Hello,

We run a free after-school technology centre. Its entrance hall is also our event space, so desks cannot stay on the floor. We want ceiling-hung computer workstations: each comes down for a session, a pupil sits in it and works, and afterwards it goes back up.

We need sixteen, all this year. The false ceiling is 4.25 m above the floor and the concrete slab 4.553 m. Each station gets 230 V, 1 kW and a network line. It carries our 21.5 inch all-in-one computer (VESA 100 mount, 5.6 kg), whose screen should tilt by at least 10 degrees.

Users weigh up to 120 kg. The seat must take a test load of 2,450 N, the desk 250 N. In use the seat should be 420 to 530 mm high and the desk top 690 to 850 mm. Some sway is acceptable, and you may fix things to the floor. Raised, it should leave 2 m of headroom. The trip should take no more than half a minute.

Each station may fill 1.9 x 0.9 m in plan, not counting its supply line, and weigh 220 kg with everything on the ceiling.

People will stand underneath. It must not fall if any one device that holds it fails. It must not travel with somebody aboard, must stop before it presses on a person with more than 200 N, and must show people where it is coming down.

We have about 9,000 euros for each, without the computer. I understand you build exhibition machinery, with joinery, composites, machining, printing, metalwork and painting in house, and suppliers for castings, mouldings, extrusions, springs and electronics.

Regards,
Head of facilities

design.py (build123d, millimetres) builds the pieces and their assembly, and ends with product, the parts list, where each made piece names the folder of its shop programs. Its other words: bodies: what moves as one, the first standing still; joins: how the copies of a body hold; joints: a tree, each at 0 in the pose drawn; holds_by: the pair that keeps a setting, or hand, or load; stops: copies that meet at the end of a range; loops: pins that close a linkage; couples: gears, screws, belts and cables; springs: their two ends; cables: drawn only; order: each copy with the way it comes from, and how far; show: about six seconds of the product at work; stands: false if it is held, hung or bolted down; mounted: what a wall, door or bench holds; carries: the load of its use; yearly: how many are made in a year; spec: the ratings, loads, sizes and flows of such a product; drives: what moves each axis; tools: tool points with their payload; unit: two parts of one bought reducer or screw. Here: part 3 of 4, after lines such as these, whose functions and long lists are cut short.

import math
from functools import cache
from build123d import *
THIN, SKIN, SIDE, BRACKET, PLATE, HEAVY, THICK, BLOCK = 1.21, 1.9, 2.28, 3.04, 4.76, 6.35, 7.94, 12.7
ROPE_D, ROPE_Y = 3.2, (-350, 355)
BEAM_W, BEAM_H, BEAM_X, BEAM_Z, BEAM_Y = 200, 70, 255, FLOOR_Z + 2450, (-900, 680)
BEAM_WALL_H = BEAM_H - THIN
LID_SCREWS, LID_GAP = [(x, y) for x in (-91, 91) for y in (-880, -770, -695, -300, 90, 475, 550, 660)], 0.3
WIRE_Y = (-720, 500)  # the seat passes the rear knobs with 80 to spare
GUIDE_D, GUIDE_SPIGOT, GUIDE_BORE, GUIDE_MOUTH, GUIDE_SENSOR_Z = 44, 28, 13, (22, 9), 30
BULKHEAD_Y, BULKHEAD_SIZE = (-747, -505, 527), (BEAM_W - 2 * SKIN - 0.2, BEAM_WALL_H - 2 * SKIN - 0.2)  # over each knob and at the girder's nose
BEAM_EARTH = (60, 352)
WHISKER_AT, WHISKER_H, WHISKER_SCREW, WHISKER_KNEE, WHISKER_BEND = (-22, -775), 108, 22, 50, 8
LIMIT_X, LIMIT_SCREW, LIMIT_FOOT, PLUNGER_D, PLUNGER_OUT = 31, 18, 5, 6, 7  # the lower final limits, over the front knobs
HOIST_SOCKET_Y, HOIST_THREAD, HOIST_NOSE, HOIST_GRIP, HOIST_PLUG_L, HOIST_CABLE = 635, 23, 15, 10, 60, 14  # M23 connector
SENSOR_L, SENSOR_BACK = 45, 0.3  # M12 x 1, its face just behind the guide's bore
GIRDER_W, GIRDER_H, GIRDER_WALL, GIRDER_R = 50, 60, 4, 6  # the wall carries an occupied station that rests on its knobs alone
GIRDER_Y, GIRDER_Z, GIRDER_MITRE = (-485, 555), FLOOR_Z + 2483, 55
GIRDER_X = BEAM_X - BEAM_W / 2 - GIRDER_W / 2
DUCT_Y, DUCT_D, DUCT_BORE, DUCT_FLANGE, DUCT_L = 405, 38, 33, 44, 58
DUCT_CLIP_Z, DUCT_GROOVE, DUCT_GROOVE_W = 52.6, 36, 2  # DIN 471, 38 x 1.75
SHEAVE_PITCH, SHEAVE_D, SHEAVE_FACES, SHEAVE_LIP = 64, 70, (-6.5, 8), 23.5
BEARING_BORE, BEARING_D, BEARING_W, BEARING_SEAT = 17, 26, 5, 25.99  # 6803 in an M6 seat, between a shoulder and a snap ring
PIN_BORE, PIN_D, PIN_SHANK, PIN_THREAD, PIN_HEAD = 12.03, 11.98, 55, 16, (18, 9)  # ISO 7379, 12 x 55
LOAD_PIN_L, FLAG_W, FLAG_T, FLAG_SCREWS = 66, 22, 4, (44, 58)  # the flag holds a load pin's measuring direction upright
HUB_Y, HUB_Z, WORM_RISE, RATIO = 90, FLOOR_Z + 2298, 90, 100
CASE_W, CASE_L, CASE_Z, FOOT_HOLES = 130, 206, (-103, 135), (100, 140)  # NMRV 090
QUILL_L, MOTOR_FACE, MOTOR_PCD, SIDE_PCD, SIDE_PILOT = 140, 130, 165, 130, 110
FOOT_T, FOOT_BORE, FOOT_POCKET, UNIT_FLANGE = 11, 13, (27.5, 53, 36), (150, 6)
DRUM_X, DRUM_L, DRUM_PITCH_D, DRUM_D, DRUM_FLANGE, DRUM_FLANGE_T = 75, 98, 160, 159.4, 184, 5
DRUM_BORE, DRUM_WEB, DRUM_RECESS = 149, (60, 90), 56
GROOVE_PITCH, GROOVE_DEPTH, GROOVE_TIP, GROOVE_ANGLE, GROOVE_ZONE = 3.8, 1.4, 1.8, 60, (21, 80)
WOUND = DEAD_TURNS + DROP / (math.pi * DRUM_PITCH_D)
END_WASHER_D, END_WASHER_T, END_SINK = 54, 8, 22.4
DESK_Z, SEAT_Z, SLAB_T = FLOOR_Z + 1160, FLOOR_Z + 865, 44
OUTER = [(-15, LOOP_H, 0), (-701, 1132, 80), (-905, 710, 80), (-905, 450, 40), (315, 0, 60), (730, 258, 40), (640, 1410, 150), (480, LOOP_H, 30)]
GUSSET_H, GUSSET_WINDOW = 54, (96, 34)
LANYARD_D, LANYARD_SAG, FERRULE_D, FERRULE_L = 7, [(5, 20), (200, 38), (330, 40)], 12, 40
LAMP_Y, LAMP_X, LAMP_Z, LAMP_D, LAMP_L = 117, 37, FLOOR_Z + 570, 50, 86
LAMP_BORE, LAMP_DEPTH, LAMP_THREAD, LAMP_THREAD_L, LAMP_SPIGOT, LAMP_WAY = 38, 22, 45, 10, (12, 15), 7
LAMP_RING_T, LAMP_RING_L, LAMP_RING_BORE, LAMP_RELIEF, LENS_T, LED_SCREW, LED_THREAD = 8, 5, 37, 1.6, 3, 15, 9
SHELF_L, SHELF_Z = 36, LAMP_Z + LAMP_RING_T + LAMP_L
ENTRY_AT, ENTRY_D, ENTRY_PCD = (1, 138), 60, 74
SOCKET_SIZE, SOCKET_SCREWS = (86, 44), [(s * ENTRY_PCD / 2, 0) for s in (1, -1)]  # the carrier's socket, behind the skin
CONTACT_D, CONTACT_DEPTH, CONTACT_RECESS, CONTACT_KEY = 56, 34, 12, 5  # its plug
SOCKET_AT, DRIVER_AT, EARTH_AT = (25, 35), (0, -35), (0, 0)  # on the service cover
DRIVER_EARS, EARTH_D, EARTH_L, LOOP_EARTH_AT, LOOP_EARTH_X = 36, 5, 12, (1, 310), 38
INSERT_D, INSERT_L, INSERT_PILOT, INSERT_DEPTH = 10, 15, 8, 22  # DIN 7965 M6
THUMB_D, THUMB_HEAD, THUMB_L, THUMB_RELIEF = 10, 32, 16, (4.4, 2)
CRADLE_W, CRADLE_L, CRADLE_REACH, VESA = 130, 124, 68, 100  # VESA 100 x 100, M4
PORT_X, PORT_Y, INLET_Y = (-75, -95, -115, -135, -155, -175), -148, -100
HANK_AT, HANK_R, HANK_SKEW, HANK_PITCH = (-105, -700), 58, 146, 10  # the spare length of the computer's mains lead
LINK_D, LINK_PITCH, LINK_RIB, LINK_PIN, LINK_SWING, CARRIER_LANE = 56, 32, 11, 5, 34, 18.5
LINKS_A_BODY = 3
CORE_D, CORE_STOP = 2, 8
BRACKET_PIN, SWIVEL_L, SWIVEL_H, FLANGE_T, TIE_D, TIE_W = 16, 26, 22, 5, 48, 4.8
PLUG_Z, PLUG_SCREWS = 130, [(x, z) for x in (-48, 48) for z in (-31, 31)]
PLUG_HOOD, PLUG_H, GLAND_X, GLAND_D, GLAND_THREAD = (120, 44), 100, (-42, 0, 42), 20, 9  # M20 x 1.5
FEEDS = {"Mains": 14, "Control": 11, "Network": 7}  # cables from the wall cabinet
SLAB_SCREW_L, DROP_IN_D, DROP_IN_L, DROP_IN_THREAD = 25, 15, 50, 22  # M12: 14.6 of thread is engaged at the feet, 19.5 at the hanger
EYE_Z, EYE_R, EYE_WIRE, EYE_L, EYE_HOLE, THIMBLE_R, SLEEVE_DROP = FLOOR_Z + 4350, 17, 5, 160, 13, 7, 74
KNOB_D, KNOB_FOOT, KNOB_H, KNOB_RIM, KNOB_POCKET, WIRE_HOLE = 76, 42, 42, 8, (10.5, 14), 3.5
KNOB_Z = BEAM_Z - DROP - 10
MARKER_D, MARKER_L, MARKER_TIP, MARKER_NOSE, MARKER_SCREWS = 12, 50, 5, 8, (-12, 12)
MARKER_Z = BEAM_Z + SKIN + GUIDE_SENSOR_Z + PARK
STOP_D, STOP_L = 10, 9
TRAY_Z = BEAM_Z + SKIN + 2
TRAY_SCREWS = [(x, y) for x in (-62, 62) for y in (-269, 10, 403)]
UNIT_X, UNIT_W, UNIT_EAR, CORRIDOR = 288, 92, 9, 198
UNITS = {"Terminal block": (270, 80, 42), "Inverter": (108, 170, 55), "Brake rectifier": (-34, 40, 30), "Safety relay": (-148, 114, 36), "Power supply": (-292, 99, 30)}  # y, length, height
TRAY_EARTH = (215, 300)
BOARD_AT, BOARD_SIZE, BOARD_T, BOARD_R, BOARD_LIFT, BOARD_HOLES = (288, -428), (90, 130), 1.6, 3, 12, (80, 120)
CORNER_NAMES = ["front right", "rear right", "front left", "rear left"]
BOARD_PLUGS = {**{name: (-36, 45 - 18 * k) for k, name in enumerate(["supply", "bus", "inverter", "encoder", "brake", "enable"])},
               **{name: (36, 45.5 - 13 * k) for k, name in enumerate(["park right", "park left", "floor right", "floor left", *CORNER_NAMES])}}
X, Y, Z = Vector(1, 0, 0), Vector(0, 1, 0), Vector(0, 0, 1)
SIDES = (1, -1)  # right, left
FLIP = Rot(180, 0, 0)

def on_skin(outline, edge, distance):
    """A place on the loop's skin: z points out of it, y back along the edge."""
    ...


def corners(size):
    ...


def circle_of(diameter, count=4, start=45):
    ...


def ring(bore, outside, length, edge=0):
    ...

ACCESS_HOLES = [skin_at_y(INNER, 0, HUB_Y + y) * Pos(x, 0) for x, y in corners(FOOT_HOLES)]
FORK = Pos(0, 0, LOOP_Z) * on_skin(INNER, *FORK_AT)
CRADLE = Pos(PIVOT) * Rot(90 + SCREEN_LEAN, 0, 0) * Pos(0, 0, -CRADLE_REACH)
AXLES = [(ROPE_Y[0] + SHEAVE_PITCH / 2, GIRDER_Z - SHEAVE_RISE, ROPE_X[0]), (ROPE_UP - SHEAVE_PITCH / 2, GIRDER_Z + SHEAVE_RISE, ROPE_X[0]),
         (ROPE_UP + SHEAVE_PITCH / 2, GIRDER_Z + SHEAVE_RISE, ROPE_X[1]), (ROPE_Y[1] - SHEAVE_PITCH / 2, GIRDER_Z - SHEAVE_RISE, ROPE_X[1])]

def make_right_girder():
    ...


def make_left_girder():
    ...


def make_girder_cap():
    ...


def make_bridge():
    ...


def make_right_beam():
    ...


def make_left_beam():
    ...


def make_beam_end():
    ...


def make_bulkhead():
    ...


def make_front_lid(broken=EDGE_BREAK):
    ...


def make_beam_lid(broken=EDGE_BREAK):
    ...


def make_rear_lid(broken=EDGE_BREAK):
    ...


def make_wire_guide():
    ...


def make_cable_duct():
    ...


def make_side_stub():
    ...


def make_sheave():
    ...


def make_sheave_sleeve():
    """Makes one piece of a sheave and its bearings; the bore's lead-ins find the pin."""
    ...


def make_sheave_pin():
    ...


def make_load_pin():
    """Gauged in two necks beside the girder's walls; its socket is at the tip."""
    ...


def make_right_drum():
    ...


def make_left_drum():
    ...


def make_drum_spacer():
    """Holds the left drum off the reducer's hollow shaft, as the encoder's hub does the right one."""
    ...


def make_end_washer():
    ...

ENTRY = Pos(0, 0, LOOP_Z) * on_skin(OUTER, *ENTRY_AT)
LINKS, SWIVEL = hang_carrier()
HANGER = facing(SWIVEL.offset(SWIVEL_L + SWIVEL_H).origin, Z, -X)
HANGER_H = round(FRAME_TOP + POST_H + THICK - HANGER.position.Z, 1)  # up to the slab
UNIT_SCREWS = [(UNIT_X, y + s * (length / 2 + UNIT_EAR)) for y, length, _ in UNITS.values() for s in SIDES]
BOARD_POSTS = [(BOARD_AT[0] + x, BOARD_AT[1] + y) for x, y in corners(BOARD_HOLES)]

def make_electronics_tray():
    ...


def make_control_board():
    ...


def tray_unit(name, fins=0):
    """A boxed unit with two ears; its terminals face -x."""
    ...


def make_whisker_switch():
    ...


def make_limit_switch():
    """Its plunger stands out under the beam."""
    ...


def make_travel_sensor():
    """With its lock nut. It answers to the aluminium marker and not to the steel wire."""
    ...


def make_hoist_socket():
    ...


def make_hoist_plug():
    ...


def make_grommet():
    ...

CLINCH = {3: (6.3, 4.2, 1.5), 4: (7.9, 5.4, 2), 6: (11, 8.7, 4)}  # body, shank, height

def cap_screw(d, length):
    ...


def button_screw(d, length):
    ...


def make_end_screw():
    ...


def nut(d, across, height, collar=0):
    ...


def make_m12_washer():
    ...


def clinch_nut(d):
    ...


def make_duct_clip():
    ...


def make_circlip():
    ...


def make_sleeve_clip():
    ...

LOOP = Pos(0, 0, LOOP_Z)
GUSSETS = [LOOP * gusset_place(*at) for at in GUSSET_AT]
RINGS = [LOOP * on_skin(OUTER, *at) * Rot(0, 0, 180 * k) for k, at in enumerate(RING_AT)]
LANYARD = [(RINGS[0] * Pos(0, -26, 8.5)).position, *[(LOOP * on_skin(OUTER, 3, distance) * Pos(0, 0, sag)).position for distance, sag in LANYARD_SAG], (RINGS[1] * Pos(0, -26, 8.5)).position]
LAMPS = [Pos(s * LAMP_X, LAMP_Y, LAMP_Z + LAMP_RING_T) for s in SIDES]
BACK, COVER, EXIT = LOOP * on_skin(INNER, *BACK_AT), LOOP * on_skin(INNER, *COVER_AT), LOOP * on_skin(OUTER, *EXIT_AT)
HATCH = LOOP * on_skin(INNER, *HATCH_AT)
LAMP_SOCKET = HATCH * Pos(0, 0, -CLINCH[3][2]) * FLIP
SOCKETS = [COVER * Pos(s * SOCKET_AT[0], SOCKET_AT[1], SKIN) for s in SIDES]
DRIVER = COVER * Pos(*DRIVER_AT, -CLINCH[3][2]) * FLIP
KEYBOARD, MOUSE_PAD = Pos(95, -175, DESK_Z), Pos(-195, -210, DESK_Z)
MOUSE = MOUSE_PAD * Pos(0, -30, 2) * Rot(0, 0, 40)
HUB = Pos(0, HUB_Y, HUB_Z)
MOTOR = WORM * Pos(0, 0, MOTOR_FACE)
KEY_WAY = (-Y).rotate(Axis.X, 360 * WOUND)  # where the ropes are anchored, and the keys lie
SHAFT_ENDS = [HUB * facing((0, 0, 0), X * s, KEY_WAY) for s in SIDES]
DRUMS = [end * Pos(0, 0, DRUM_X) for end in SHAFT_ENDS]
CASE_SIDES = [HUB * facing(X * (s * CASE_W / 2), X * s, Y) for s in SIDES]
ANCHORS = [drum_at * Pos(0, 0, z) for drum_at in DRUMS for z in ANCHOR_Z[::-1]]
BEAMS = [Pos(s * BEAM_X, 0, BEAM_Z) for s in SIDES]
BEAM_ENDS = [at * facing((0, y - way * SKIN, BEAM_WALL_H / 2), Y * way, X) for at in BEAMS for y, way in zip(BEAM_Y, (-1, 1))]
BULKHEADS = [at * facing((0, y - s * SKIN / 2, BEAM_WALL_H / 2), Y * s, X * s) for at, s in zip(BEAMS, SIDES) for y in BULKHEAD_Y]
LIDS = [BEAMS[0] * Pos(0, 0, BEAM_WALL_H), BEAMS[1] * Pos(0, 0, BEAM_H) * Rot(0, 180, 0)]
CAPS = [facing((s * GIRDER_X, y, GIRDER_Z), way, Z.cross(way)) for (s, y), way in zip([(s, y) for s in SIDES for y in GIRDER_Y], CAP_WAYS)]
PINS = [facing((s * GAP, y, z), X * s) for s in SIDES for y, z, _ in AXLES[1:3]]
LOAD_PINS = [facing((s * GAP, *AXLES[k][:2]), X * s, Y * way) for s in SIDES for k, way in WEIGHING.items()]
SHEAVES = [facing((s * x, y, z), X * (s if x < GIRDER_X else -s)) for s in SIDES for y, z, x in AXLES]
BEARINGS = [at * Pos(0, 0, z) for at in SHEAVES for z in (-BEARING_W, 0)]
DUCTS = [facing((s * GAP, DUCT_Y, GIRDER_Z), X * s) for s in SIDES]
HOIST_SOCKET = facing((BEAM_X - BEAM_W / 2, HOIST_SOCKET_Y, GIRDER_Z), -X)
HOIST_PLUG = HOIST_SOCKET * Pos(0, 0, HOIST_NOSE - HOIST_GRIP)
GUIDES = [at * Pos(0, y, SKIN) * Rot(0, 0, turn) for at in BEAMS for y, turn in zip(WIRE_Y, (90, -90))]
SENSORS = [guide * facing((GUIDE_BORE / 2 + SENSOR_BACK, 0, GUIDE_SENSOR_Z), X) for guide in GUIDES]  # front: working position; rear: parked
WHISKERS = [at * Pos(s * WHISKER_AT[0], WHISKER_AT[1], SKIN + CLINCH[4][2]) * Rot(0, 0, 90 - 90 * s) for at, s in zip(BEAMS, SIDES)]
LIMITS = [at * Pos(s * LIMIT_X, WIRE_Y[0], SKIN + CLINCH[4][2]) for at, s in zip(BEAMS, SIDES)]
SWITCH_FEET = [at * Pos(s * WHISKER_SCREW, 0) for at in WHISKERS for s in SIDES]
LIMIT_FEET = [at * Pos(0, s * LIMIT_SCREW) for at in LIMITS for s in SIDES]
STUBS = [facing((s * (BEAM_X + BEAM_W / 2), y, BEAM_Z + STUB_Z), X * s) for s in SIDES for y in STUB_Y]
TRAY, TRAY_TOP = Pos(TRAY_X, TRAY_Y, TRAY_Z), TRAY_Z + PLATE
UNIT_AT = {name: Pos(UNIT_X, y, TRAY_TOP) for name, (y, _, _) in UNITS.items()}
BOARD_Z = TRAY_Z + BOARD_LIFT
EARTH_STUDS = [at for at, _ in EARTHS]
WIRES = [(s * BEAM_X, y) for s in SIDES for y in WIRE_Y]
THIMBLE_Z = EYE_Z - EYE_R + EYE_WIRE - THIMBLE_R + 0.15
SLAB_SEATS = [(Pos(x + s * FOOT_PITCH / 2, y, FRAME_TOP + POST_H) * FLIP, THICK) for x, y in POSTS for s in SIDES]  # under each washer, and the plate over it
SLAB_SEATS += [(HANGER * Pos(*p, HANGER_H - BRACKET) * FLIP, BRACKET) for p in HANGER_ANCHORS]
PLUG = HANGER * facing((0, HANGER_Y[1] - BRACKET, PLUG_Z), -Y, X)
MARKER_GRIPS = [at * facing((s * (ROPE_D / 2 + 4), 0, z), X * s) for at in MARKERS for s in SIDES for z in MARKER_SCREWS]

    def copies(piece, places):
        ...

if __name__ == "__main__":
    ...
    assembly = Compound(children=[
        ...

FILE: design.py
        *copies(cap_screw(10, 20), [CASE_SIDES[1] * Pos(*p, SKIN) for p in circle_of(SIDE_PCD)]),  # Keeper screw
        SHAFT_ENDS[1] * Pos(0, 0, QUILL_L / 2) * make_drum_spacer(),  # Drum spacer-1
        DRUMS[0] * make_right_drum(),  # Right drum-1
        DRUMS[1] * make_left_drum(),  # Left drum-1
        *copies(make_end_washer(), [at * Pos(0, 0, DRUM_WEB[1]) for at in DRUMS]),  # End washer
        *copies(make_end_screw(), [at * Pos(0, 0, DRUM_WEB[1] + END_WASHER_T) for at in DRUMS]),  # End screw

        HUB * Pos(0, 0, CASE_Z[1]) * make_bridge(),  # Bridge-1
        *copies(cap_screw(12, 35), [HUB * Pos(*p, CASE_Z[1] + PLATE) for p in corners(FOOT_HOLES)]),  # Bridge bolt
        Pos(GIRDER_X, 0, GIRDER_Z) * make_right_girder(),  # Right girder-1
        Pos(-GIRDER_X, 0, GIRDER_Z) * make_left_girder(),  # Left girder-1
        *copies(make_girder_cap(), CAPS),  # Girder cap
        *copies(make_sheave(), SHEAVES),  # Sheave
        *copies(ring(20, BEARING_D, BEARING_W), BEARINGS),  # Bearing outer ring
        *copies(ring(BEARING_BORE, 19.9, BEARING_W), BEARINGS),  # Bearing inner ring
        *copies(make_circlip(), [at * Pos(0, 0, BEARING_W) for at in SHEAVES]),  # Circlip
        *copies(make_sheave_sleeve(), SHEAVES),  # Sheave sleeve
        *copies(make_sleeve_clip(), [at * Pos(0, 0, -BEARING_W) * FLIP for at in SHEAVES]),  # Sleeve clip
        *copies(make_sheave_pin(), PINS),  # Sheave pin
        *copies(make_m12_washer(), [at * Pos(0, 0, GIRDER_W + SKIN) for at in PINS]),  # Pin washer
        *copies(nut(10, 16, 8.4, 3), [at * Pos(0, 0, PIN_SHANK) for at in PINS]),  # Pin nut
        *copies(make_load_pin(), LOAD_PINS),  # Load pin
        *copies(button_screw(5, 8), [at * Pos(x, 0, -FLAG_T) * FLIP for at in LOAD_PINS for x in FLAG_SCREWS]),  # Flag screw
        *copies(make_cable_duct(), DUCTS),  # Cable duct
        *copies(make_duct_clip(), [at * Pos(0, 0, DUCT_CLIP_Z + 0.1) for at in DUCTS]),  # Duct clip

        BEAMS[0] * make_right_beam(),  # Right beam-1
        BEAMS[1] * make_left_beam(),  # Left beam-1
        *copies(make_beam_end(), BEAM_ENDS),  # Beam end
        *copies(make_bulkhead(), BULKHEADS),  # Bulkhead
        *copies(make_grommet(), [at * Pos(CORRIDOR - BEAM_X, 0, SKIN) for at in BULKHEADS]),  # Grommet
        HOIST_SOCKET * make_hoist_socket(),  # Hoist socket-1
        HOIST_PLUG * make_hoist_plug(),  # Hoist plug-1
        *copies(make_front_lid(), LIDS),  # Front lid
        *copies(make_beam_lid(), LIDS),  # Beam lid
        *copies(make_rear_lid(), LIDS),  # Rear lid
        *copies(clinch_nut(4), [at * Pos(*p, BEAM_WALL_H - SKIN) * FLIP for at in BEAMS for p in LID_SCREWS]),  # Lid nut
        *copies(button_screw(4, 6), [at * Pos(*p, BEAM_H) for at in BEAMS for p in LID_SCREWS]),  # Lid screw
        *copies(make_wire_guide(), GUIDES),  # Wire guide
        *copies(make_side_stub(), STUBS),  # Side stub
        *copies(cap_screw(8, 16), [at * Pos(0, 0, -SKIN) * FLIP for at in STUBS]),  # Stub screw
        *copies(make_whisker_switch(), WHISKERS),  # Whisker switch
        *copies(clinch_nut(4), [at * Pos(0, 0, -CLINCH[4][2]) for at in SWITCH_FEET]),  # Switch nut
        *copies(button_screw(4, 8), [at * Pos(0, 0, 4) for at in SWITCH_FEET]),  # Switch screw
        *copies(make_limit_switch(), LIMITS),  # Limit switch
        *copies(clinch_nut(4), [at * Pos(0, 0, -CLINCH[4][2]) for at in LIMIT_FEET]),  # Limit nut
        *copies(button_screw(4, 8), [at * Pos(0, 0, LIMIT_FOOT) for at in LIMIT_FEET]),  # Limit screw
        *copies(make_travel_sensor(), SENSORS),  # Travel sensor
        *copies(clinch_nut(4), [TRAY * Pos(*p, -2) for p in TRAY_SCREWS]),  # Tray nut
        TRAY * make_electronics_tray(),  # Electronics tray-1
        *copies(button_screw(4, 8), [TRAY * Pos(*p, PLATE) for p in TRAY_SCREWS]),  # Tray screw
        UNIT_AT["Terminal block"] * tray_unit("Terminal block"),  # Terminal block-1
        UNIT_AT["Inverter"] * tray_unit("Inverter", 20),  # Inverter-1
        UNIT_AT["Brake rectifier"] * tray_unit("Brake rectifier"),  # Brake rectifier-1
        UNIT_AT["Safety relay"] * tray_unit("Safety relay"),  # Safety relay-1
        UNIT_AT["Power supply"] * tray_unit("Power supply", 2),  # Power supply-1
        *copies(button_screw(4, 8), [Pos(*p, TRAY_TOP + 3) for p in UNIT_SCREWS]),  # Unit screw
        *copies(ring(3, 4.2, BOARD_LIFT), [Pos(*p, TRAY_Z) for p in BOARD_POSTS]),  # Board standoff
        Pos(*BOARD_AT, BOARD_Z) * make_control_board(),  # Control board-1
        *copies(button_screw(3, 6), [Pos(*p, BOARD_Z + BOARD_T) for p in BOARD_POSTS]),  # Board screw
    ])


# ---------------------------------------------------------------- cable ways
def xyz(vector):
    return [round(v, 3) for v in Vector(vector)]


def point(place, *local):
    return (place * Pos(*local)).position


def heading(place, way=1):
    return Plane(place).z_dir * way

def lay(points, radius, lane=(0, 0, 0), body="station"):
    """A cable's way on straight runs between round corners; lane is its place beside that line at the start."""
    points, lane = [Vector(p) for p in points], Vector(lane)
    ways = [(b - a).normalized() for a, b in zip(points, points[1:])]
    stations = [(points[0] + lane, ways[0])]
    for corner, a, b in zip(points[1:], ways, ways[1:]):
        angle = a.get_angle(b)
        if angle > 0.5:
            back = radius * math.tan(math.radians(angle) / 2)
            stations.append((corner - a * back + lane, a))
            lane = lane.rotate(Axis((0, 0, 0), a.cross(b)), angle)
            stations.append((corner + b * back + lane, b))
    return [[body, xyz(p), xyz(way)] for p, way in [*stations, (points[-1] + lane, ways[-1])]]


def wrap(centre, radius, start, end, body="station", drift=0):
    """A cable's way round an axis along x, between angles counted from +y toward +z; it drifts along x as it goes."""
    count = math.ceil(abs(end - start) / 60)
    turns = [(k / count, Y.rotate(Axis.X, start + (end - start) * k / count)) for k in range(count + 1)]
    return [[body, xyz(Vector(centre) + out * radius + X * (drift * t)), xyz(X.cross(out) * math.copysign(1, end - start))] for t, out in turns]


def swaged_eye(x, y):
    """From a rope's tail round its thimble and down out of the sleeve."""
    sleeve = EYE_Z - SLEEVE_DROP
    return [["ceiling", [x, y + ROPE_D, sleeve - 9], [0, 0, 1]], ["ceiling", [x, y + ROPE_D, sleeve + 7], [0, 0, 1]],
            *wrap((x, y, THIMBLE_Z), THIMBLE_R + 1.2 + ROPE_D / 2, -15, 195, "ceiling"),
            ["ceiling", [x, y, sleeve + 7], [0, 0, -1]], ["ceiling", [x, y, sleeve - 7], [0, 0, -1]]]


def lifting_rope(side, rear):
    (y0, z0, x), (y1, z1, _) = (AXLES[3], AXLES[2]) if rear else AXLES[:2]
    x, radius, anchor = side * x, SHEAVE_PITCH / 2, ANCHORS[rear + 1 - side].position
    slant = math.degrees(math.asin(SHEAVE_PITCH / math.hypot(y1 - y0, z1 - z0)) - math.atan((z0 - z1) / abs(y1 - y0)))
    end, diverter = ((0, -90 - slant), (90 - slant, 180)) if rear else ((180, 270 + slant), (90 + slant, 0))
    drift = side * WOUND * GROOVE_PITCH
    return [*swaged_eye(x, ROPE_Y[rear]), ["station", [x, ROPE_Y[rear], z0 + 60], [0, 0, -1]], *wrap((x, y0, z0), radius, *end), *wrap((x, y1, z1), radius, *diverter),
            *wrap(anchor + X * drift, DRUM_PITCH_D / 2, 180, 177 + 360 * WOUND, drift=-drift),
            ["station", xyz(anchor + KEY_WAY * (DRUM_BORE / 2 + 2)), xyz(-KEY_WAY)],
            ["station", xyz(anchor + KEY_WAY * (DRUM_BORE / 2 - STOP_L)), xyz(-KEY_WAY)]]


def stop_wire(x, y, knob):
    marker = ["ceiling", xyz((x, y, MARKER_Z)), [0, 0, -1]] if y == WIRE_Y[1] else [knob, xyz((x, y, KNOB_Z + MARKER_L)), [0, 0, -1]]
    return [*swaged_eye(x, y), marker, [knob, [x, y, KNOB_Z - KNOB_H + KNOB_POCKET[1] - STOP_L], [0, 0, -1]]]


def link_body(k):
    return f"links {k // LINKS_A_BODY + 1}"


def slot(angle, k=0):
    """A cable's place in link k; each link lies a quarter turn on from the last."""
    return tuple(Vector(CARRIER_LANE, 0).rotate(Axis.Z, angle - 90 * k))[:2]


def down_carrier(angle):
    """From the ceiling plug through every link to the plug on the loop."""
    top = [["ceiling", xyz(point(HANGER, *slot(angle, len(LINKS)), z)), [0, 0, -1]] for z in (PLUG_Z - PLUG_HOOD[1] / 2, -5)]
    links = [[link_body(k), xyz(link.from_local_coords((*slot(angle, k), LINK_PITCH / 2))), xyz(-link.z_dir)] for k, link in enumerate(LINKS)]
    return top + links[::-1] + lay([point(ENTRY, *slot(angle), z) for z in (5, -CONTACT_RECESS)], 0)


def under_skin(edge, distance, x=0, depth=SKIN + GUSSET_H / 2):
    """A point inside the loop, in line with the gussets' windows."""
    return point(LOOP * on_skin(OUTER, edge, distance), x, 0, -depth)


def from_socket(x, way, depth):
    """Out of an end of the carrier's socket, up the loop (1) or down it (-1)."""
    return [point(ENTRY, x, way * (SOCKET_SIZE[0] / 2 + run), -depth) for run in (0, 20)]


def hoist_cable():
    """Up the front slope, out through the gland and round behind the motor to its plug on the right beam."""
    return lay([from_socket(0, 1, SKIN + GUSSET_H / 2)[0], under_skin(1, 14), under_skin(0, 40), point(EXIT, 0, 0, -100), point(EXIT, 0, 0, 150), (0, 680, GIRDER_Z - 130),
                (0, HOIST_SOCKET_Y, GIRDER_Z), point(HOIST_PLUG, 0, 0, HOIST_PLUG_L)], 3.4 * HOIST_CABLE)


def to_lamp_socket():
    return [point(DRIVER, 10, -19, 11), point(DRIVER, 10, -45, 11), under_skin(2, 20), under_skin(2, 245), under_skin(3, 930), point(LAMP_SOCKET, 0, 50, 9), point(LAMP_SOCKET, 0, 12, 9)]


def to_lamp(side):
    return [*[point(LAMP_SOCKET, side * 15, 0, z) for z in (16, 42)], (side * LAMP_X, LAMP_Y, SHELF_Z + 35), point(LAMPS[side < 0], 0, 0, LAMP_DEPTH)]


def at_unit(name, along_y):
    y, z = UNITS[name][0] + along_y, TRAY_TOP + 20
    return [(UNIT_X - UNIT_W / 2, y, z), (CORRIDOR, y, z)]


def at_board(name):
    x, y = (a + b for a, b in zip(BOARD_AT, BOARD_PLUGS[name]))
    return [(x, y, BOARD_Z + BOARD_T + 7), (x, y, BEAM_Z + 54), (CORRIDOR, y, BEAM_Z + 54)]


def by_duct(lane, start, x=None):
    """From start into the right beam; lanes 0 to 8 lie round the motor's cable. It reaches the duct's line at x."""
    dy, dz = (0, 0) if lane is None else circle_of(23, 9, 0)[lane]
    y, z = DUCT_Y + dy, GIRDER_Z + dz
    return [*start, (Vector(start[-1]).X if x is None else x, y, z), (CORRIDOR, y, z)]


def from_hub(side):
    """From the rim of the encoder's flange, under the keeper and the motor."""
    middle, out = HUB.position + X * (side * (CASE_W / 2 + SKIN + UNIT_FLANGE[1] / 2)), Y.rotate(Axis.X, -65)
    return [middle + out * (UNIT_FLANGE[0] / 2), middle + out * 95, middle + Vector(0, 170, -60), (side * 88, DUCT_Y - 20, HUB_Z + 90)]


def from_pin(k):
    tip = point(LOAD_PINS[k], 0, 0, LOAD_PIN_L)
    return [tip, (math.copysign(CORRIDOR, tip.X), tip.Y, tip.Z)]


def from_sensor(k):
    tail, corner = (point(SENSORS[k], 0, 0, SENSOR_L + run) for run in (0, 18))
    return [tail, corner, (math.copysign(CORRIDOR, corner.X), corner.Y, corner.Z)]


def past_bulkheads(side, rise):
    return [(side * CORRIDOR, BULKHEAD_Y[1] + 30, BEAM_Z + SKIN + GUIDE_SENSOR_Z + rise)]


def from_whisker(k):
    side, (x, y, _), z = SIDES[k], WHISKERS[k].position, BEAM_Z + SKIN + GUIDE_SENSOR_Z + 8
    return [(x - side * 15, y, z), (side * CORRIDOR, y, z), *past_bulkheads(side, 8)]


def from_limit(k):
    """Round the wire guide and its sensor."""
    side, (x, y, _), z = SIDES[k], LIMITS[k].position, BEAM_Z + SKIN + GUIDE_SENSOR_Z - 6
    return [(x, y + 12, z), (x, y + 110, z), (side * CORRIDOR, y + 150, z), *past_bulkheads(side, -6)]


def on_stud(k, *way):
    """From beside an earth stud's tip; way is in the stud's own frame, at that height."""
    return [point(EARTH_STUDS[k], x, y, EARTH_L - 1) for x, y in way]


def port(k, z):
    return point(CRADLE, PORT_X[k], PORT_Y, z)


def cable(d, finish, through):
    return {"d": d, "finish": finish, "through": through}


def lead(d, finish, *points):
    return cable(d, finish, lay(points, 3.4 * d))


def jumper(d, start, end):
    return lead(d, "black rubber", *start, *end[::-1])


def mains_lead():
    """From its socket down into a hank on the desk, then up to the computer."""
    centre, axis = Vector(*HANK_AT, ON_DESK + HANK_R), X.rotate(Axis.Z, HANK_SKEW)
    outs = [axis.cross(Z).rotate(Axis((0, 0, 0), axis), 45 * k) for k in range(15)]
    hank = [centre + out * HANK_R + axis * (HANK_PITCH * k / 8) for k, out in enumerate(outs)]
    return [*lay([point(SOCKETS[1], 0, 0, 22), point(SOCKETS[1], 0, 0, 70), hank[0] + Z * 85, hank[0]], 22),
            *[["station", xyz(p), xyz(axis.cross(out))] for p, out in zip(hank[1:-1], outs[1:])],
            *lay([hank[-1], hank[-1] + axis.cross(Z) * 90, point(CRADLE, 0, INLET_Y, 70), point(CRADLE, 0, INLET_Y, -25)], 22)]


BOX_END = point(MOTOR, 0, 95, 90)  # the back of the motor's terminal box
ON_DESK = DESK_Z + 3.5
CABLES = [
    *[cable(ROPE_D, "steel", lifting_rope(side, rear)) for side in SIDES for rear in (0, 1)],
    *[cable(ROPE_D, "steel", stop_wire(*p, f"knob {k}")) for k, p in enumerate(WIRES, 1)],
    cable(CORE_D, "steel", [["ceiling", xyz(point(HANGER, 0, 0, CORE_STOP)), [0, 0, -1]], ["ceiling", xyz(SWIVEL.offset(SWIVEL_L).origin), [0, 0, -1]],
                            *[[link_body(k), xyz(link.offset(LINK_PITCH / 2).origin), xyz(-link.z_dir)] for k, link in enumerate(LINKS)][::-1],
                            *[["station", xyz(point(ENTRY, 0, 0, z)), xyz(heading(ENTRY, -1))] for z in (0, -CORE_STOP)]]),  # core wire
    *[cable(d, "grey rubber", lay([point(PLUG, x, 0, PLUG_H - GLAND_THREAD - 2), point(PLUG, x, 0, 180), point(PLUG, x, HANGER_H - PLUG_Z, 180)], 50, body="ceiling"))
      for d, x in zip(FEEDS.values(), GLAND_X)],
    *[cable(11, "#c8322a rubber", down_carrier(angle)) for angle in (153, 117, 27, 207, 243)],  # hoist feed, control, stop circuit, computer feed, lamp feed
    cable(7, "white rubber", down_carrier(297)),  # network
    cable(7, "#d8d8a8 rubber", down_carrier(333)),  # earth bond, 10 mm2
    cable(HOIST_CABLE, "#c8322a rubber", hoist_cable()),  # feed, control and stop circuit in one sheath
    lead(11, "black rubber", point(HOIST_SOCKET, 0, 0, -16), point(HOIST_SOCKET, 0, 0, -68), (CORRIDOR, BULKHEAD_Y[2] + 30, GIRDER_Z), *at_unit("Terminal block", 10)[::-1]),
    *[lead(d, finish, *from_socket(x, -1, 22), point(COVER, x, y, -56), point(COVER, x, y, SKIN - 24))
      for d, finish, x, y in ((8, "black rubber", -SOCKET_AT[0], SOCKET_AT[1]), (6, "white rubber", *SOCKET_AT))],  # computer feed, network
    lead(6, "black rubber", *from_socket(0, -1, 22), point(DRIVER, 0, 0, 54), point(DRIVER, 0, 0, 22)),  # lamp feed
    lead(7, "#d8d8a8 rubber", from_socket(LOOP_EARTH_X - 3, -1, 38)[0], point(EARTH_STUDS[2], 0, 0, 38), point(EARTH_STUDS[2], 0, 0, EARTH_L)),  # earth bond
    lead(4, "#d8d8a8 rubber", point(EARTH_STUDS[2], 0, 0, EARTH_L), point(EARTH_STUDS[2], 0, 0, 38), point(EARTH_STUDS[0], 0, 0, 38), point(EARTH_STUDS[0], 0, 0, EARTH_L)),
    lead(4, "#d8d8a8 rubber", (BEAM_X + BEAM_EARTH[0], UNITS["Terminal block"][0] + UNITS["Terminal block"][1] / 2, TRAY_TOP + 24),
         point(EARTH_STUDS[3], 0, 0, 32), point(EARTH_STUDS[3], 0, 0, EARTH_L)),
    *[lead(4, "#d8d8a8 rubber", *on_stud(k, (0, 2.5), (0, 70)), *on_stud(k + 2, (0, -70), (0, -2.5))) for k in (3, 4)],  # beams to their lids
    lead(6, "black rubber", *to_lamp_socket()),
    *[lead(4, "black rubber", *to_lamp(side)) for side in SIDES],
    cable(6, "white rubber", mains_lead()),
    lead(5, "white rubber", point(SOCKETS[0], 0, 0, 22), point(SOCKETS[0], 0, 0, 90), (10, -620, ON_DESK), (-85, -600, ON_DESK), (-110, -600, DESK_Z + 70), port(0, 40), port(0, -35)),  # patch lead
    lead(3, "white rubber", port(1, -35), port(1, 25), (-140, -570, DESK_Z + 60), (-80, -560, ON_DESK), (60, -400, ON_DESK), point(KEYBOARD, 0, -100, 3.5), point(KEYBOARD, 0, -57.5, 3.5)),
    lead(3, "white rubber", port(3, -35), port(3, 15), (-150, -520, ON_DESK), (-280, -380, ON_DESK + 1), point(MOUSE, -85, 0, 4), point(MOUSE, -56, 0, 4)),
    cable(LANYARD_D, "chrome", lay(LANYARD, 40)),
    jumper(8, at_unit("Terminal block", -30), at_unit("Inverter", 70)),
    jumper(6, at_unit("Terminal block", -20), at_unit("Power supply", 35)),
    jumper(6, at_unit("Terminal block", 20), at_unit("Safety relay", 45)),
    jumper(4, at_unit("Terminal block", 30), at_board("bus")),
    jumper(4, at_unit("Terminal block", 0)[:1] + [(TRAY_EARTH[0], UNITS["Terminal block"][0], TRAY_TOP + 20)], [(*TRAY_EARTH, TRAY_Z + EARTH_L), (*TRAY_EARTH, TRAY_TOP + 26)]),
    jumper(4, at_unit("Power supply", -35), at_board("supply")),
    jumper(4, at_unit("Power supply", 0), at_unit("Safety relay", -45)),
    jumper(4, at_unit("Safety relay", 15), at_unit("Inverter", -70)),
    jumper(6, at_unit("Safety relay", 30), at_unit("Brake rectifier", 0)),  # the first brake's DC side
    jumper(6, at_unit("Inverter", -15), at_unit("Brake rectifier", -10)),
    jumper(4, at_board("inverter"), at_unit("Inverter", -50)),
    jumper(4, at_board("brake"), at_unit("Safety relay", -30)),
    jumper(4, at_board("enable"), at_unit("Safety relay", -38)),
    jumper(9, by_duct(None, [BOX_END]), at_unit("Inverter", 30)),  # motor
    jumper(6, by_duct(5, [BOX_END + X * 25]), at_unit("Brake rectifier", 10)),  # first brake
    jumper(5, by_duct(6, from_hub(1), 78), at_board("encoder")),
    jumper(5, by_duct(7, [BOX_END - X * 25]), at_unit("Safety relay", 0)),  # second brake and its release switch
    *[jumper(4, from_pin(k) if k < 2 else by_duct(k - 2, from_pin(k)), at_board(name)) for k, name in enumerate(CORNER_NAMES)],
    jumper(4, from_sensor(1), at_board("park right")),
    jumper(4, by_duct(4, from_sensor(3)), at_board("park left")),
    jumper(4, from_sensor(0) + past_bulkheads(1, 0), at_board("floor right")),
    jumper(4, by_duct(3, from_sensor(2) + past_bulkheads(-1, 0)), at_board("floor left")),
    jumper(4, from_whisker(0), at_unit("Safety relay", -15)),
    jumper(4, by_duct(2, from_whisker(1)), at_unit("Safety relay", -8)),
    jumper(4, from_limit(0), at_unit("Safety relay", -22)),
    jumper(4, by_duct(8, from_limit(1)), at_unit("Safety relay", 8)),
]


# ---------------------------------------------------------------- order of assembly
def named(name, *numbers):
    return [f"{name}-{k}" for k in numbers]


def each(name, count):
    return named(name, *range(1, count + 1))


def put(copies, way=Z, travel=50):
    return {"put": [copies] if isinstance(copies, str) else copies, "from": xyz(way), "travel": travel}


def tuck(copies, *moves):
    """Comes round a corner; the moves lead from its place outward."""
    return {"put": copies, "path": [xyz(move) for move in moves]}


def both(name, count, travel, way=X):
    """The right half of the copies comes from the right, the left half from the left."""
    return [put(each(name, count)[:count // 2], way, travel), put(each(name, count)[count // 2:], -way, travel)]


def fit(name, places, travel, way=1):
    """Each copy comes along its own axis."""
    return [put(f"{name}-{k}", heading(at, way), travel) for k, at in enumerate(places, 1)]


def aside(name, first, steps, way=Z, travel=50):
    """A group is built on its first piece, then brought in."""
    return [{"group": name, "steps": [{"put": [first] if isinstance(first, str) else first}, *steps]}, put("@" + name, way, travel)]


def copies_in(steps):
    return [copy for step in steps for copy in (copies_in(step["steps"]) if "steps" in step else step["put"]) if copy[0] != "@"]


def sheave_set(k):
    rings = [named("Bearing outer ring", n) + named("Bearing inner ring", n) for n in (2 * k - 1, 2 * k)]
    way, window = heading(SHEAVES[k - 1]), Z * (1 if k % 4 in (0, 1) else -1)
    return aside(f"sheave {k}", f"Sheave-{k}", [put(rings[0], way, 20), put(rings[1], way, 15), put(f"Circlip-{k}", way, 5),
                                             put(f"Sheave sleeve-{k}", way, 20), put(f"Sleeve clip-{k}", -way, 5)], window, 75)


def of_beam(k, name, count):
    """The copies that beam k has count of."""
    return each(name, 2 * count)[(k - 1) * count:k * count]


def beam_weldment(k):
    (front, rear), (first, second, third), nuts = of_beam(k, "Beam end", 2), of_beam(k, "Bulkhead", 3), of_beam(k, "Lid nut", len(LID_SCREWS))
    return [put(second, -Y, 410), put(first, -Y, 160), put(third, Y, 250), put(front, -Y, 10), put(rear, Y, 10),
            tuck(nuts[:len(nuts) // 2], -Z * 5, X * 30, Z * 20), tuck(nuts[len(nuts) // 2:], -Z * 5, -X * 30, Z * 20), put(of_beam(k, "Switch nut", 2) + of_beam(k, "Limit nut", 2), Z, 75), put(f"Earth stud-{k + 3}", -Z, 15)]


def beam_fittings(k):
    inward = X * -SIDES[k - 1]
    return [put(of_beam(k, "Side stub", 2), -inward, 10), tuck(of_beam(k, "Stub screw", 2), inward * 35, Z * 50), put(of_beam(k, "Grommet", 3), Y * SIDES[k - 1], 10),
            put(of_beam(k, "Wire guide", 2), Z, 75), *[put(copy, way, 30) for copy, way in zip(of_beam(k, "Travel sensor", 2), (Y, -Y))],
            put([f"Whisker switch-{k}", f"Limit switch-{k}", f"Earth nut-{k + 3}"], Z, 85), put(of_beam(k, "Switch screw", 2) + of_beam(k, "Limit screw", 2), Z, 75)]


def foot_nuts(first):
    """They slide into the pockets behind four of the reducer's feet."""
    return [put(named(name, first + k, first + k + 1), way, 30) for name in ("Foot washer", "Foot nut") for k, way in ((0, X), (2, -X))]


def lids(k):
    """The front one comes down along the bent whisker."""
    lean = Z.rotate(Axis.Y, -SIDES[k - 1] * WHISKER_BEND) * (WHISKER_H - WHISKER_KNEE + 10)
    return [*aside(f"lid {k}", f"Beam lid-{k}", [put(f"Earth stud-{k + 5}", Z, 15), put(f"Earth nut-{k + 5}", -Z, 15)], Z, 20),
            put(f"Rear lid-{k}", Z, 20), tuck([f"Front lid-{k}"], Z * WHISKER_KNEE, lean)]


SKINS = [f"{name} skin-1" for name in ("Face", "Keel", "Back", "Arch", "Spine", "Knee", "Screen")]
REDUCER = ["Reducer case-1", "Worm wheel-1", "Worm-1", *each("Wheel bearing", 2), *each("Lip seal", 2), *each("Worm bearing", 2)]
MOTOR_PARTS = ["Motor frame-1", "Motor stator-1", "Motor rotor-1", "Motor brake-1", "Second motor brake-1"]
INSIDE_LOOP = each("Gusset", len(GUSSETS)) + each("Ring pad", 2) + ["Lamp shelf-1", "Fork pad-1", "Neck-1"]
CEILING_STEPS = [
    {"put": each("Drop-in anchor", len(SLAB_SEATS))},
    *aside("frame", each("Cross tube", 2), [*both("Ceiling rail", 2, 20), put(each("Ceiling post", 4)), put(each("Ceiling foot", 4))], -Z, 20),
    put(each("Slab washer", 8), -Z, 10), put(each("Slab anchor", 8), -Z, 35), put(each("Eye bush", 8), -Z, 65),
    put(each("Eye lock nut", 8), -Z, 20), put(each("Eye bolt", 8), -Z, 115), put(each("Eye washer", 8), Z, 38), put(each("Eye nut", 8), Z, 36),
    {"put": each("Thimble", 8), "in_place": "opened"}, put(each("Swage sleeve", 8), -Z, 20), put(each("Rope rose", 4) + each("Wire rose", 4), -Z, 20)]
LOOP_STEPS = [
    # The skins take their nuts and stud under the press, and then stand in the side
    put(named("Support nut", 4, 5, 6), X, 10), *aside("face skin", "Face skin-1", [put("Earth stud-3", heading(EARTH_STUDS[2], -1), 15)], X, 150),
    *aside("spine skin", "Spine skin-1", [put(each("Backrest nut", 4), heading(BACK, -1), 6)], X, 150),
    *aside("screen skin", "Screen skin-1", [put(each("Cover nut", 4), heading(COVER, -1), 6)], X, 150),
    *aside("knee skin", "Knee skin-1", [put(named("Cover nut", 5, 6, 7, 8), heading(HATCH, -1), 6)], X, 150),
    *[put(f"{name} skin-1", X, 150) for name in ("Keel", "Back", "Arch")], put(INSIDE_LOOP, X, 150),
    *aside("right side", "Loop side-1", [put(named("Support nut", 1, 2, 3), -X, 10)], X, 10), tuck(["Seat plate-1"], Z * 10, X * 220), put("Earth nut-3", heading(EARTH_STUDS[2]), 110),
    *fit("Lanyard ring", RINGS, 15), {"put": each("Lanyard ferrule", 2), "in_place": "threaded"}, put("Exit gland-1", heading(EXIT), 10),
    put(each("Lamp barrel", 2), -Z, 110), put(each("LED lamp", 2), -Z, 30), put(each("LED screw", 4), -Z, 35),
    put(each("Lens cushion", 2), -Z, 15), put(each("Lens", 2), -Z, 15), put(each("Lamp ring", 2), -Z, 10),
    tuck(["Carrier socket-1"], heading(ENTRY, -1) * 16, point(COVER, 0, 0, -32) - point(ENTRY, 0, 0, -16 - SKIN - SOCKET_SIZE[1] / 2), heading(COVER) * 70),
    put(each("Socket screw", 2), heading(ENTRY), 15),
    *aside("service cover", "Service cover-1", [
        put("Earth stud-1", heading(COVER), 15), put("Earth nut-1", heading(COVER, -1), 15), put(each("Panel socket", 2), heading(COVER), 30),
        put(each("Socket nut", 2), heading(COVER, -1), 30), put(each("Driver nut", 2), heading(COVER, -1), 6), put("Lamp driver-1", heading(COVER, -1), 20),
        put(each("Driver screw", 2), heading(COVER, -1), 10)], heading(COVER), 30),
    put(each("Cover screw", 4), heading(COVER), 10),
    *aside("lamp hatch", "Lamp hatch-1", [put(named("Driver nut", 3, 4), -Z, 6), put("Lamp socket-1", -Z, 20), put(named("Driver screw", 3, 4), -Z, 10)], Z, 25),
    put(named("Cover screw", 5, 6, 7, 8), Z, 10)]
WINCH_STEPS = [
    *aside("drum shaft", "Drum shaft-1", [put(each("Key", 3), KEY_WAY, 10)], X, 250),
    *[step for k, s in enumerate(SIDES, 1) for step in aside(f"keeper {k}", f"Keeper cheek-{k}", [put(f"Keeper shell-{k}", X * s, 10)], X * s, 110)],
    put(["Encoder-1", "Encoder hub-1"], X, 110), put(each("Flange screw", 4), X, 25), put(each("Keeper screw", 4), -X, 25), put("Drum spacer-1", -X, 110),
    *aside("right drum", "Right drum-1", [put(named("Rope stop", 1, 2), -KEY_WAY, 10)], X, 100), *aside("left drum", "Left drum-1", [put(named("Rope stop", 3, 4), -KEY_WAY, 10)], -X, 100),
    *both("End washer", 2, 15), *both("End screw", 2, 30), put(MOTOR_PARTS, Y, 50), put(each("Motor screw", 4), Y, 30)]
YOKE_STEPS = [
    put("Right girder-1", X, 10), put("Left girder-1", -X, 10), *fit("Girder cap", CAPS, 10),
    *aside("right beam", "Right beam-1", [*beam_weldment(1), put(each("Tray nut", len(TRAY_SCREWS)), Z, 75)], X, 10), *aside("left beam", "Left beam-1", beam_weldment(2), -X, 10),
    *[step for k in range(1, 9) for step in sheave_set(k)],
    *both("Sheave pin", 4, 80, -X), *both("Pin washer", 4, 22), *both("Pin nut", 4, 20), *both("Load pin", 4, 70, -X), *both("Flag screw", 8, 15, -X),
    *fit("Cable duct", DUCTS, 62, -1), *[tuck([f"Duct clip-{k}"], heading(at) * 30, Z * 70) for k, at in enumerate(DUCTS, 1)]]
TRAY_STEPS = [
    put(each("Board standoff", 4) + ["Earth stud-2"], -Z, 15), put("Earth nut-2", Z, 15), put(named("Control board", 1) + [f"{name}-1" for name in UNITS], Z, 20),
    put(each("Board screw", 4) + each("Unit screw", len(UNIT_SCREWS)), Z, 10)]
FURNITURE_STEPS = [
    *both("Desk support", 2, 10), *both("Support screw", 6, 15),
    {"group": "desk", "steps": [{"put": ["Desk-1"]}, put(each("Wood insert", 6), -Z, 20)]}, tuck(["@desk"], Z * 5, Y * 120, X * 450),
    put(each("Thumb screw", 2) + each("Desk screw", 4), -Z, 20),
    *aside("seat", "Seat-1", [put(named("Wood insert", 7, 8, 9, 10), -Z, 20)], X, 400), put(each("Seat screw", 4), -Z, 25),
    put("Backrest-1", X, 160), put(each("Backrest screw", 4), heading(BACK), 55), *aside("fork", "Screen fork-1", [put("Spring post-1", heading(FORK), 10)], X, 160),
    tuck(each("Fork screw", 4), heading(FORK) * 150, X * 150),
    *aside("computer", ["Computer-1", "Screen glass-1"], [put("Screen cradle-1", heading(CRADLE), 10), put([*each("VESA screw", 4), "Spring post-2"], heading(CRADLE), 15)], heading(CRADLE, -1), 90),
    put(named("Friction washer", 1, 2), -Z, 110),
    *[put(f"{name}-{first + k}", X * side, 35) for name, first in (("Friction washer", 3), ("Pivot washer", 1), ("Disc spring", 1), ("Pivot screw", 1), ("Tilt stop", 1))
      for k, side in enumerate(SIDES)],
    *[tuck([f"{name}-{first + k}"], X * -20 * side, -Z * 110) for name, first in (("Friction washer", 5), ("Pivot washer", 3), ("Pivot nut", 1), ("Tilt stop nut", 1))
      for k, side in enumerate(SIDES)],
    put("Balance spring-1", Z, 60), put(["Keyboard-1", "Mouse pad-1"]), put("Mouse-1")]
STATION_STEPS = aside("station", "Loop side-2", [
    *LOOP_STEPS, *aside("winch", REDUCER, WINCH_STEPS, Z, 100), *foot_nuts(1), put(each("Neck bolt", 4), -Z, 220), put(each("Blanking plug", 4), heading(ACCESS_HOLES[0]), 10),
    *aside("yoke", "Bridge-1", YOKE_STEPS, Z, 100), *foot_nuts(5), put(each("Bridge bolt", 4), Z, 80),
    *beam_fittings(1), *beam_fittings(2), put("Hoist socket-1", -X, 25), put("Socket nut-3", X, 25), put("Hoist plug-1", -X, 15),
    *aside("tray", "Electronics tray-1", TRAY_STEPS, Z, 75), put(each("Tray screw", len(TRAY_SCREWS)), Z, 75),
    *lids(1), *lids(2), put(each("Lid screw", 2 * len(LID_SCREWS)), Z, 10), *FURNITURE_STEPS,
    put("Carrier plug-1", heading(ENTRY), 40), put("Core stop-1", heading(ENTRY), 15), put("Carrier bracket-1", heading(ENTRY), 10), put(each("Carrier screw", 4), heading(ENTRY), 20)], -Z, 100)
LINK_NAMES = each("Carrier link", len(LINKS))
LAST_STEPS = [
    put(each("Marker", 4), -Z, 20), *fit("Marker screw", MARKER_GRIPS, 8), put(each("Knob", 4), -Z, 20), put(named("Rope stop", 5, 6, 7, 8), -Z, 20),
    *[put(copy, link.z_dir, 12) if k % LINKS_A_BODY else {"put": [copy], "in_place": "threaded"} for k, (copy, link) in enumerate(zip(LINK_NAMES, LINKS))],
    put(["Swivel ball-1", "Swivel socket-1"], Z, 15),
    *aside("hanger", "Carrier hanger-1", [put(each("Carrier nut", 4), Z, 6), put(each("Plug nut", 4), heading(PLUG, -1), 6), put("Ceiling plug-1", heading(PLUG), 20),
                                          put(each("Plug screw", 4) + [f"{feed} gland-1" for feed in FEEDS], heading(PLUG), 15)], Y, 150),
    put(named("Slab washer", 9, 10), -Z, 10), put(named("Slab anchor", 9, 10), -Z, 35), put(named("Carrier screw", 5, 6, 7, 8), -Z, 20), put("Core stop-2", Z, 15),
    {"put": each("Cable tie", 2), "in_place": "tied"}]


# ---------------------------------------------------------------- product
def made(material, finish, *names, **more):
    return {name: {"folder": name.lower().replace(" ", "_"), "material": material, "finish": finish, **more} for name in names}


def standard(finish, table):
    return {name: {"bought": size, "finish": finish} for size, names in table.items() for name in names.split(", ")}


def unit(title, table, threads=None):
    """A bought unit; table gives each part's grams, material and finish, threads those of its first part."""
    parts = {name: {"bought": title, "grams": grams, "material": material, "finish": finish} for name, (grams, material, finish) in table.items()}
    if threads:
        parts[next(iter(table))]["threads"] = threads
    return parts


def thread(male, d, pitch, start, end):
    return {"male": male, "d": d, "pitch": pitch, "from": xyz(start), "to": xyz(end)}


def tapped(d, pitch, places, way, depth):
    return [thread(False, d, pitch, p, Vector(p) + way * depth) for p in places]


STEEL, FREE_STEEL, ALLOY, LIGHT, ACETAL = "mild steel S235", "free-cutting steel 11SMnPb30", "alloy steel 42CrMo4", "aluminium 6061-T6", "acetal (POM)"
BLACK, GREY, RED, ZINC, DARK, ANODISED = "black paint", "grey paint", "#c8322a paint", "zinc steel", "blackened steel", "black anodised"
CASE_THREADS = [*[t for s in SIDES for t in tapped(10, 1.5, [(s * CASE_W / 2, *p) for p in circle_of(SIDE_PCD)], X * -s, 20)],
                *tapped(10, 1.5, [(x, MOTOR_FACE, WORM_RISE + z) for x, z in circle_of(MOTOR_PCD)], -Y, 12)]
PIECES = {
    **made(STEEL, GREY, "Ceiling rail", "Cross tube", "Ceiling post", "Ceiling foot", "Carrier hanger"),
    **made(STEEL, ZINC, "Eye bush"),
    **made("aluminium 5052-H32", GREY, "Rope rose", "Wire rose"),
    **made(FREE_STEEL, RED, "Knob"),
    **made(LIGHT, RED, "Marker"),
    **made(STEEL, BLACK, "Loop side", *[copy[:-2] for copy in SKINS], "Gusset", "Ring pad", "Fork pad", "Seat plate", "Service cover", "Lamp hatch", "Neck", "Desk support", "Screen fork", "Screen cradle",
           "Girder cap", "Right beam", "Left beam", "Beam end", "Bulkhead", "Front lid", "Beam lid", "Rear lid", "Keeper cheek", "Keeper shell"),
    **made("structural steel S355", BLACK, "Bridge", "Right girder", "Left girder"),
    **made(STEEL, BLACK, "Lamp shelf", threads=tapped(LAMP_SPIGOT[0], 1, [(s * LAMP_X, 0, 0) for s in SIDES], Z, BLOCK)),
    **made(LIGHT, ANODISED, "Lamp barrel", threads=[thread(True, LAMP_SPIGOT[0], 1, (0, 0, LAMP_L + LAMP_RELIEF), (0, 0, LAMP_L + LAMP_SPIGOT[1])),
                                                 thread(False, LAMP_THREAD, 1, (0, 0, 0), (0, 0, LAMP_THREAD_L))]),
    **made(LIGHT, ANODISED, "Lamp ring", threads=[thread(True, LAMP_THREAD, 1, (0, 0, LAMP_RELIEF), (0, 0, LAMP_RING_L))]),
    **made(LIGHT, ANODISED, "Right drum", "Left drum"),
    **made(LIGHT, "aluminium", "Side stub"),
    **made("plywood", BLACK, "Desk", "Seat", "Backrest"),
    **made(FREE_STEEL, DARK, "Thumb screw", threads=[thread(True, 6, 1, (0, 0, -THUMB_RELIEF[1]), (0, 0, -THUMB_L))]),
    **made(FREE_STEEL, DARK, "End washer", "Sheave sleeve"),
    **made("spring steel", DARK, "Balance spring"),
    **made(ALLOY, DARK, "Drum shaft"),
    **made("steel C45", DARK, "Sheave"),
    **made(ACETAL, "black plastic", "Cable duct", "Wire guide"),
    **made("aluminium 5052-H32", "aluminium", "Electronics tray"),
    **made(LIGHT, "aluminium", "Drum spacer"),
    **made("FR4", "green plastic", "Control board"),
    **standard(DARK, {
        "ISO7380 M4x6": "Cover screw, Lid screw", "ISO7380 M4x8": "Switch screw, Limit screw, Tray screw, Unit screw", "ISO7380 M4x10": "Socket screw, VESA screw",
        "ISO7380 M4x16": "Carrier screw", "ISO7380 M5x8": "Flag screw", "ISO7380 M6x12": "Fork screw, Support screw, Plug screw", "ISO4026 M3x4": "Marker screw",
        "ISO7380 M6x16": "Desk screw", "ISO7380 M6x20": "Seat screw", "ISO7380 M8x30": "Pivot screw", "ISO4762 M5x10": "Tilt stop",
        "ISO4762 M6x20": "Backrest screw", "ISO4762 M10x20": "Keeper screw", "ISO4762 M10x25": "Motor screw, Flange screw", "ISO4762 M12x35": "Bridge bolt", "ISO4762 M12x40": "Neck bolt",
        "ISO10642 M10x25": "End screw", "ISO7040 M8": "Pivot nut", "ISO7040 M5": "Tilt stop nut"}),
    **standard(ZINC, {
        "ISO7380 M3x6": "Board screw, Driver screw", "ISO4762 M3x8": "LED screw", "ISO4762 M8x16": "Stub screw", f"ISO4017 M12x{SLAB_SCREW_L}": "Slab anchor",
        "ISO4032 M5": "Earth nut", "ISO4032 M12": "Eye nut, Eye lock nut, Foot nut", "ISO4035 M20x1.5": "Socket nut", "ISO7040 M10": "Pin nut",
        "ISO7089 M12": "Eye washer, Slab washer, Foot washer, Pin washer", "STANDOFF M3x12": "Board standoff", "BEARING 6803": "Bearing outer ring, Bearing inner ring"}),
    **standard(BLACK, {  # coated with their sheets, threads masked
        "CLINCH M3": "Driver nut", "CLINCH M4": "Tray nut, Switch nut, Limit nut, Lid nut, Cover nut, Carrier nut", "CLINCH M6": "Backrest nut, Support nut, Plug nut", "STUD M5x12": "Earth stud"}),
    **standard("black rubber", {"ORING 38x2.5": "Lens cushion"}),
    **unit("fibre washer 8.4 x 24 x 2", {"Friction washer": (1, "phenolic laminate", "black plastic")}),
    **unit("large washer ISO 7093, 8.4 x 24 x 2", {"Pivot washer": (6, STEEL, DARK)}),
    **unit("disc spring 18 x 8.2 x 0.5, 1.1 high when free", {"Disc spring": (1, "spring steel", DARK)}),
    **unit("spring anchor post M4, with eye", {"Spring post": (2, STEEL, DARK)}, [thread(True, 4, 0.7, (0, 0, 0), (0, 0, -3))]),
    **unit("shoulder screw ISO 7379, 12 x 55, M10", {"Sheave pin": (75, ALLOY, DARK)}, [thread(True, 10, 1.5, (0, 0, PIN_SHANK), (0, 0, PIN_SHANK + PIN_THREAD))]),
    **unit("drop-in anchor M12, 15 x 50", {"Drop-in anchor": (45, STEEL, ZINC)}, tapped(12, 1.75, [(0, 0, 0)], Z, DROP_IN_THREAD)),
    **unit("circlip DIN 471 38 x 1.75", {"Duct clip": (6, "spring steel", DARK)}),
    **unit("swaged stop for 2 mm rope", {"Core stop": (3, "copper", "copper")}),
    **unit("worm reducer NMRV 090, 100:1, hollow shaft 35, IEC 80 B5 input", {
        "Reducer case": (6500, "aluminium A356", BLACK), "Worm wheel": (4000, "phosphor bronze", "brass"), "Worm": (1300, "case-hardening steel 16MnCr5", "steel"),
        "Wheel bearing": (260, "bearing steel 100Cr6", "steel"), "Lip seal": (25, "rubber NBR", "black rubber"), "Worm bearing": (150, "bearing steel 100Cr6", "steel")}, CASE_THREADS),
    **unit("brake motor IEC 80 B5, 230 V three-phase, 750 W, 1400 rpm, two independent 8 N m brakes, with release switch, varistor and thermostat", {
        "Motor frame": (3200, "aluminium A356", BLACK), "Motor stator": (5000, "electrical steel M400-50A", "copper"), "Motor rotor": (3200, "steel C45", "steel"),
        "Motor brake": (1800, STEEL, DARK), "Second motor brake": (1800, STEEL, DARK)}),

    **unit("multi-turn absolute encoder 24 V, hollow shaft 35", {"Encoder": (550, LIGHT, BLACK), "Encoder hub": (450, "stainless steel 304", "steel")}),
    **unit("all-in-one computer 21.5 inch, 230 V 120 W, VESA 100", {"Computer": (5000, LIGHT, "#dcdde0 paint"), "Screen glass": (600, "glass", "black plastic")},
           tapped(4, 0.7, [(*p, 0) for p in corners((VESA, VESA))], -Z, 8)),
    **unit("cable carrier 56, swivel end bracket", {"Swivel socket": (25, "PA6", "black plastic"), "Swivel ball": (6, "PA6", "black plastic")}),
    **unit("cable carrier 56, fixed end bracket", {"Carrier bracket": (20, "PA6", "black plastic")}),
    **unit("cable carrier 56, chain link", {"Carrier link": (14, "PA6", "black plastic")}),
    **unit("cable tie 4.8 x 200, strain relief", {"Cable tie": (1, "PA6", "black plastic")}),
    **unit("eye bolt M12 x 160, forged", {"Eye bolt": (190, "steel C45", ZINC)}, [thread(True, 12, 1.75, (0, 0, 35), (0, 0, EYE_L))]),
    **unit("wire rope thimble DIN 6899, 3 mm", {"Thimble": (3, STEEL, ZINC)}),
    **unit("swage sleeve for 3.2 mm rope", {"Swage sleeve": (7, "copper", "copper")}),
    **unit("swaged stop for 3.2 mm rope", {"Rope stop": (6, "copper", "copper")}),
    **unit("parallel key DIN 6885 A 10 x 8 x 80", {"Key": (49, "steel C45", "steel")}),
    **unit("snap ring for bores 26 x 1.2", {"Circlip": (1, "spring steel", DARK)}),
    **unit("snap ring for shafts 17 x 1", {"Sleeve clip": (1, "spring steel", DARK)}),
    **unit("threaded insert DIN 7965 M6 x 15", {"Wood insert": (5, STEEL, ZINC)}, [thread(True, INSERT_D, -2.5, (0, 0, 0), (0, 0, INSERT_L)), thread(False, 6, 1, (0, 0, 0), (0, 0, INSERT_L))]),
    **unit("lashing ring M8", {"Lanyard ring": (50, "stainless steel 304", "chrome")}, [thread(True, 8, 1.25, (0, 0, 0), (0, 0, -12))]),
    **unit("open grommet 44", {"Grommet": (6, "rubber EPDM", "black rubber")}),
    **unit("split strain-relief grommet 44, for 14 mm cable", {"Exit gland": (16, "rubber EPDM", "black rubber")}),
    **unit("blind grommet 24", {"Blanking plug": (2, "rubber EPDM", "black rubber")}),
    **unit("swaged ferrule for 7 mm rope", {"Lanyard ferrule": (22, "stainless steel 304", "chrome")}),
    **unit("load pin 12 mm with keeper flag and M8 socket, 2.5 kN, 24 V 4-20 mA", {"Load pin": (100, "stainless steel 420", "steel")}),
    **unit("inductive sensor M12 x 1, 24 V PNP, for non-ferrous metal only, range 2.5 mm", {"Travel sensor": (30, "brass C360", "chrome")},
           [thread(True, 12, 1, (0, 0, 0), (0, 0, SENSOR_L))]),
    **unit("whisker limit switch 24 V, two break contacts", {"Whisker switch": (110, "PBT-GF30", "light grey plastic")}),
    **unit("plunger limit switch 24 V, two break contacts, 8 mm travel", {"Limit switch": (60, "PBT-GF30", "dark grey plastic")}),
    **unit("multipole panel socket 230 V 16 A, keyed, with signal and network inserts", {"Carrier socket": (380, "PA6-GF30", "black plastic")},
           tapped(4, 0.7, [(*p, 0) for p in circle_of(ENTRY_PCD) + SOCKET_SCREWS], -Z, 12)),
    **unit("multipole plug 230 V 16 A, keyed, with signal and network inserts", {"Carrier plug": (110, "PA6-GF30", "black plastic")}),
    **unit("M23 hybrid panel socket 230 V 16 A, keyed, with moulded lead", {"Hoist socket": (60, "brass C360", "chrome")},
           [thread(True, 20, 1.5, (0, 0, 0), (0, 0, -16)), thread(True, HOIST_THREAD, 1, (0, 0, 3), (0, 0, HOIST_NOSE))]),
    **unit("M23 hybrid plug 230 V 16 A, keyed", {"Hoist plug": (110, "brass C360", "chrome")}, tapped(HOIST_THREAD, 1, [(0, 0, 0)], Z, HOIST_GRIP)),
    **unit("three-way keyed socket for LED leads, 350 mA", {"Lamp socket": (15, "PA6 V0", "black plastic")}),
    **unit("panel socket M20 with its plug", {"Panel socket": (25, "PA6", "white plastic")}, [thread(True, 20, 1.5, (0, 0, 0), (0, 0, -24))]),
    **unit("mains plug and socket 230 V 16 A, multipole, with signal and network inserts", {"Ceiling plug": (450, "aluminium A380", GREY)},
           tapped(GLAND_D, 1.5, [(x, 0, PLUG_H) for x in GLAND_X], -Z, GLAND_THREAD + 2)),
    **{f"{feed} gland": {"bought": f"cable gland M20 x 1.5 for {d} mm", "grams": 10, "material": "PA6", "finish": "grey plastic",
                         "threads": [thread(True, GLAND_D, 1.5, (0, 0, 0), (0, 0, -GLAND_THREAD))]} for feed, d in FEEDS.items()},
    **unit("LED driver 230 V to 350 mA, 12 W, two outputs", {"Lamp driver": (60, "PC V0", "white plastic")}),
    **unit("LED lamp module 350 mA 4 W, warm white, with optic", {"LED lamp": (12, LIGHT, "white plastic")}),
    **unit("glass disc 43 x 3", {"Lens": (11, "glass", "clear")}),
    **unit("terminal block 230 V with 10 A fuse", {"Terminal block": (180, "PA6 V0", "grey plastic")}),
    **unit("inverter 230 V 750 W, 4.2 A, safe torque off, with brake relay and brake resistor", {"Inverter": (900, LIGHT, "dark grey plastic")}),
    **unit("brake rectifier 230 V 1 A", {"Brake rectifier": (60, "PA6 V0", "black plastic")}),
    **unit("two-channel safety relay 24 V, four 6 A contacts", {"Safety relay": (220, "PA6 V0", "yellow plastic")}),
    **unit("power supply 230 V to 24 V 75 W", {"Power supply": (250, LIGHT, "aluminium")}),
    **unit("USB keyboard", {"Keyboard": (240, "ABS", "white plastic")}),
    **unit("USB mouse", {"Mouse": (90, "ABS", "white plastic")}),
    **unit("mouse pad 220 x 260", {"Mouse pad": (70, "rubber", "light grey rubber")}),
}

MOVING = {
    "drum": ["Drum shaft-1", "Worm wheel-1", "Encoder hub-1", "Drum spacer-1", "Right drum-1", "Left drum-1", *each("Key", 3), *each("End washer", 2), *each("End screw", 2), *each("Rope stop", 4)],
    "rotor": ["Worm-1", "Motor rotor-1"],
    "screen": ["Screen cradle-1", "Computer-1", "Screen glass-1", *each("VESA screw", 4), "Spring post-2"],
    **{f"sheave {k}": [f"Sheave-{k}", f"Circlip-{k}", *named("Bearing outer ring", 2 * k - 1, 2 * k)] for k in range(1, 9)}}
STATION = [copy for copy in copies_in(STATION_STEPS) if not any(copy in body for body in MOVING.values())] + ["Cable tie-1"]
KNOBS = {f"knob {k}": [f"Knob-{k}", f"Rope stop-{k + 4}", *[f"Marker-{k}", *named("Marker screw", *range(4 * k - 3, 4 * k + 1))] * (k % 2)] for k in range(1, 5)}
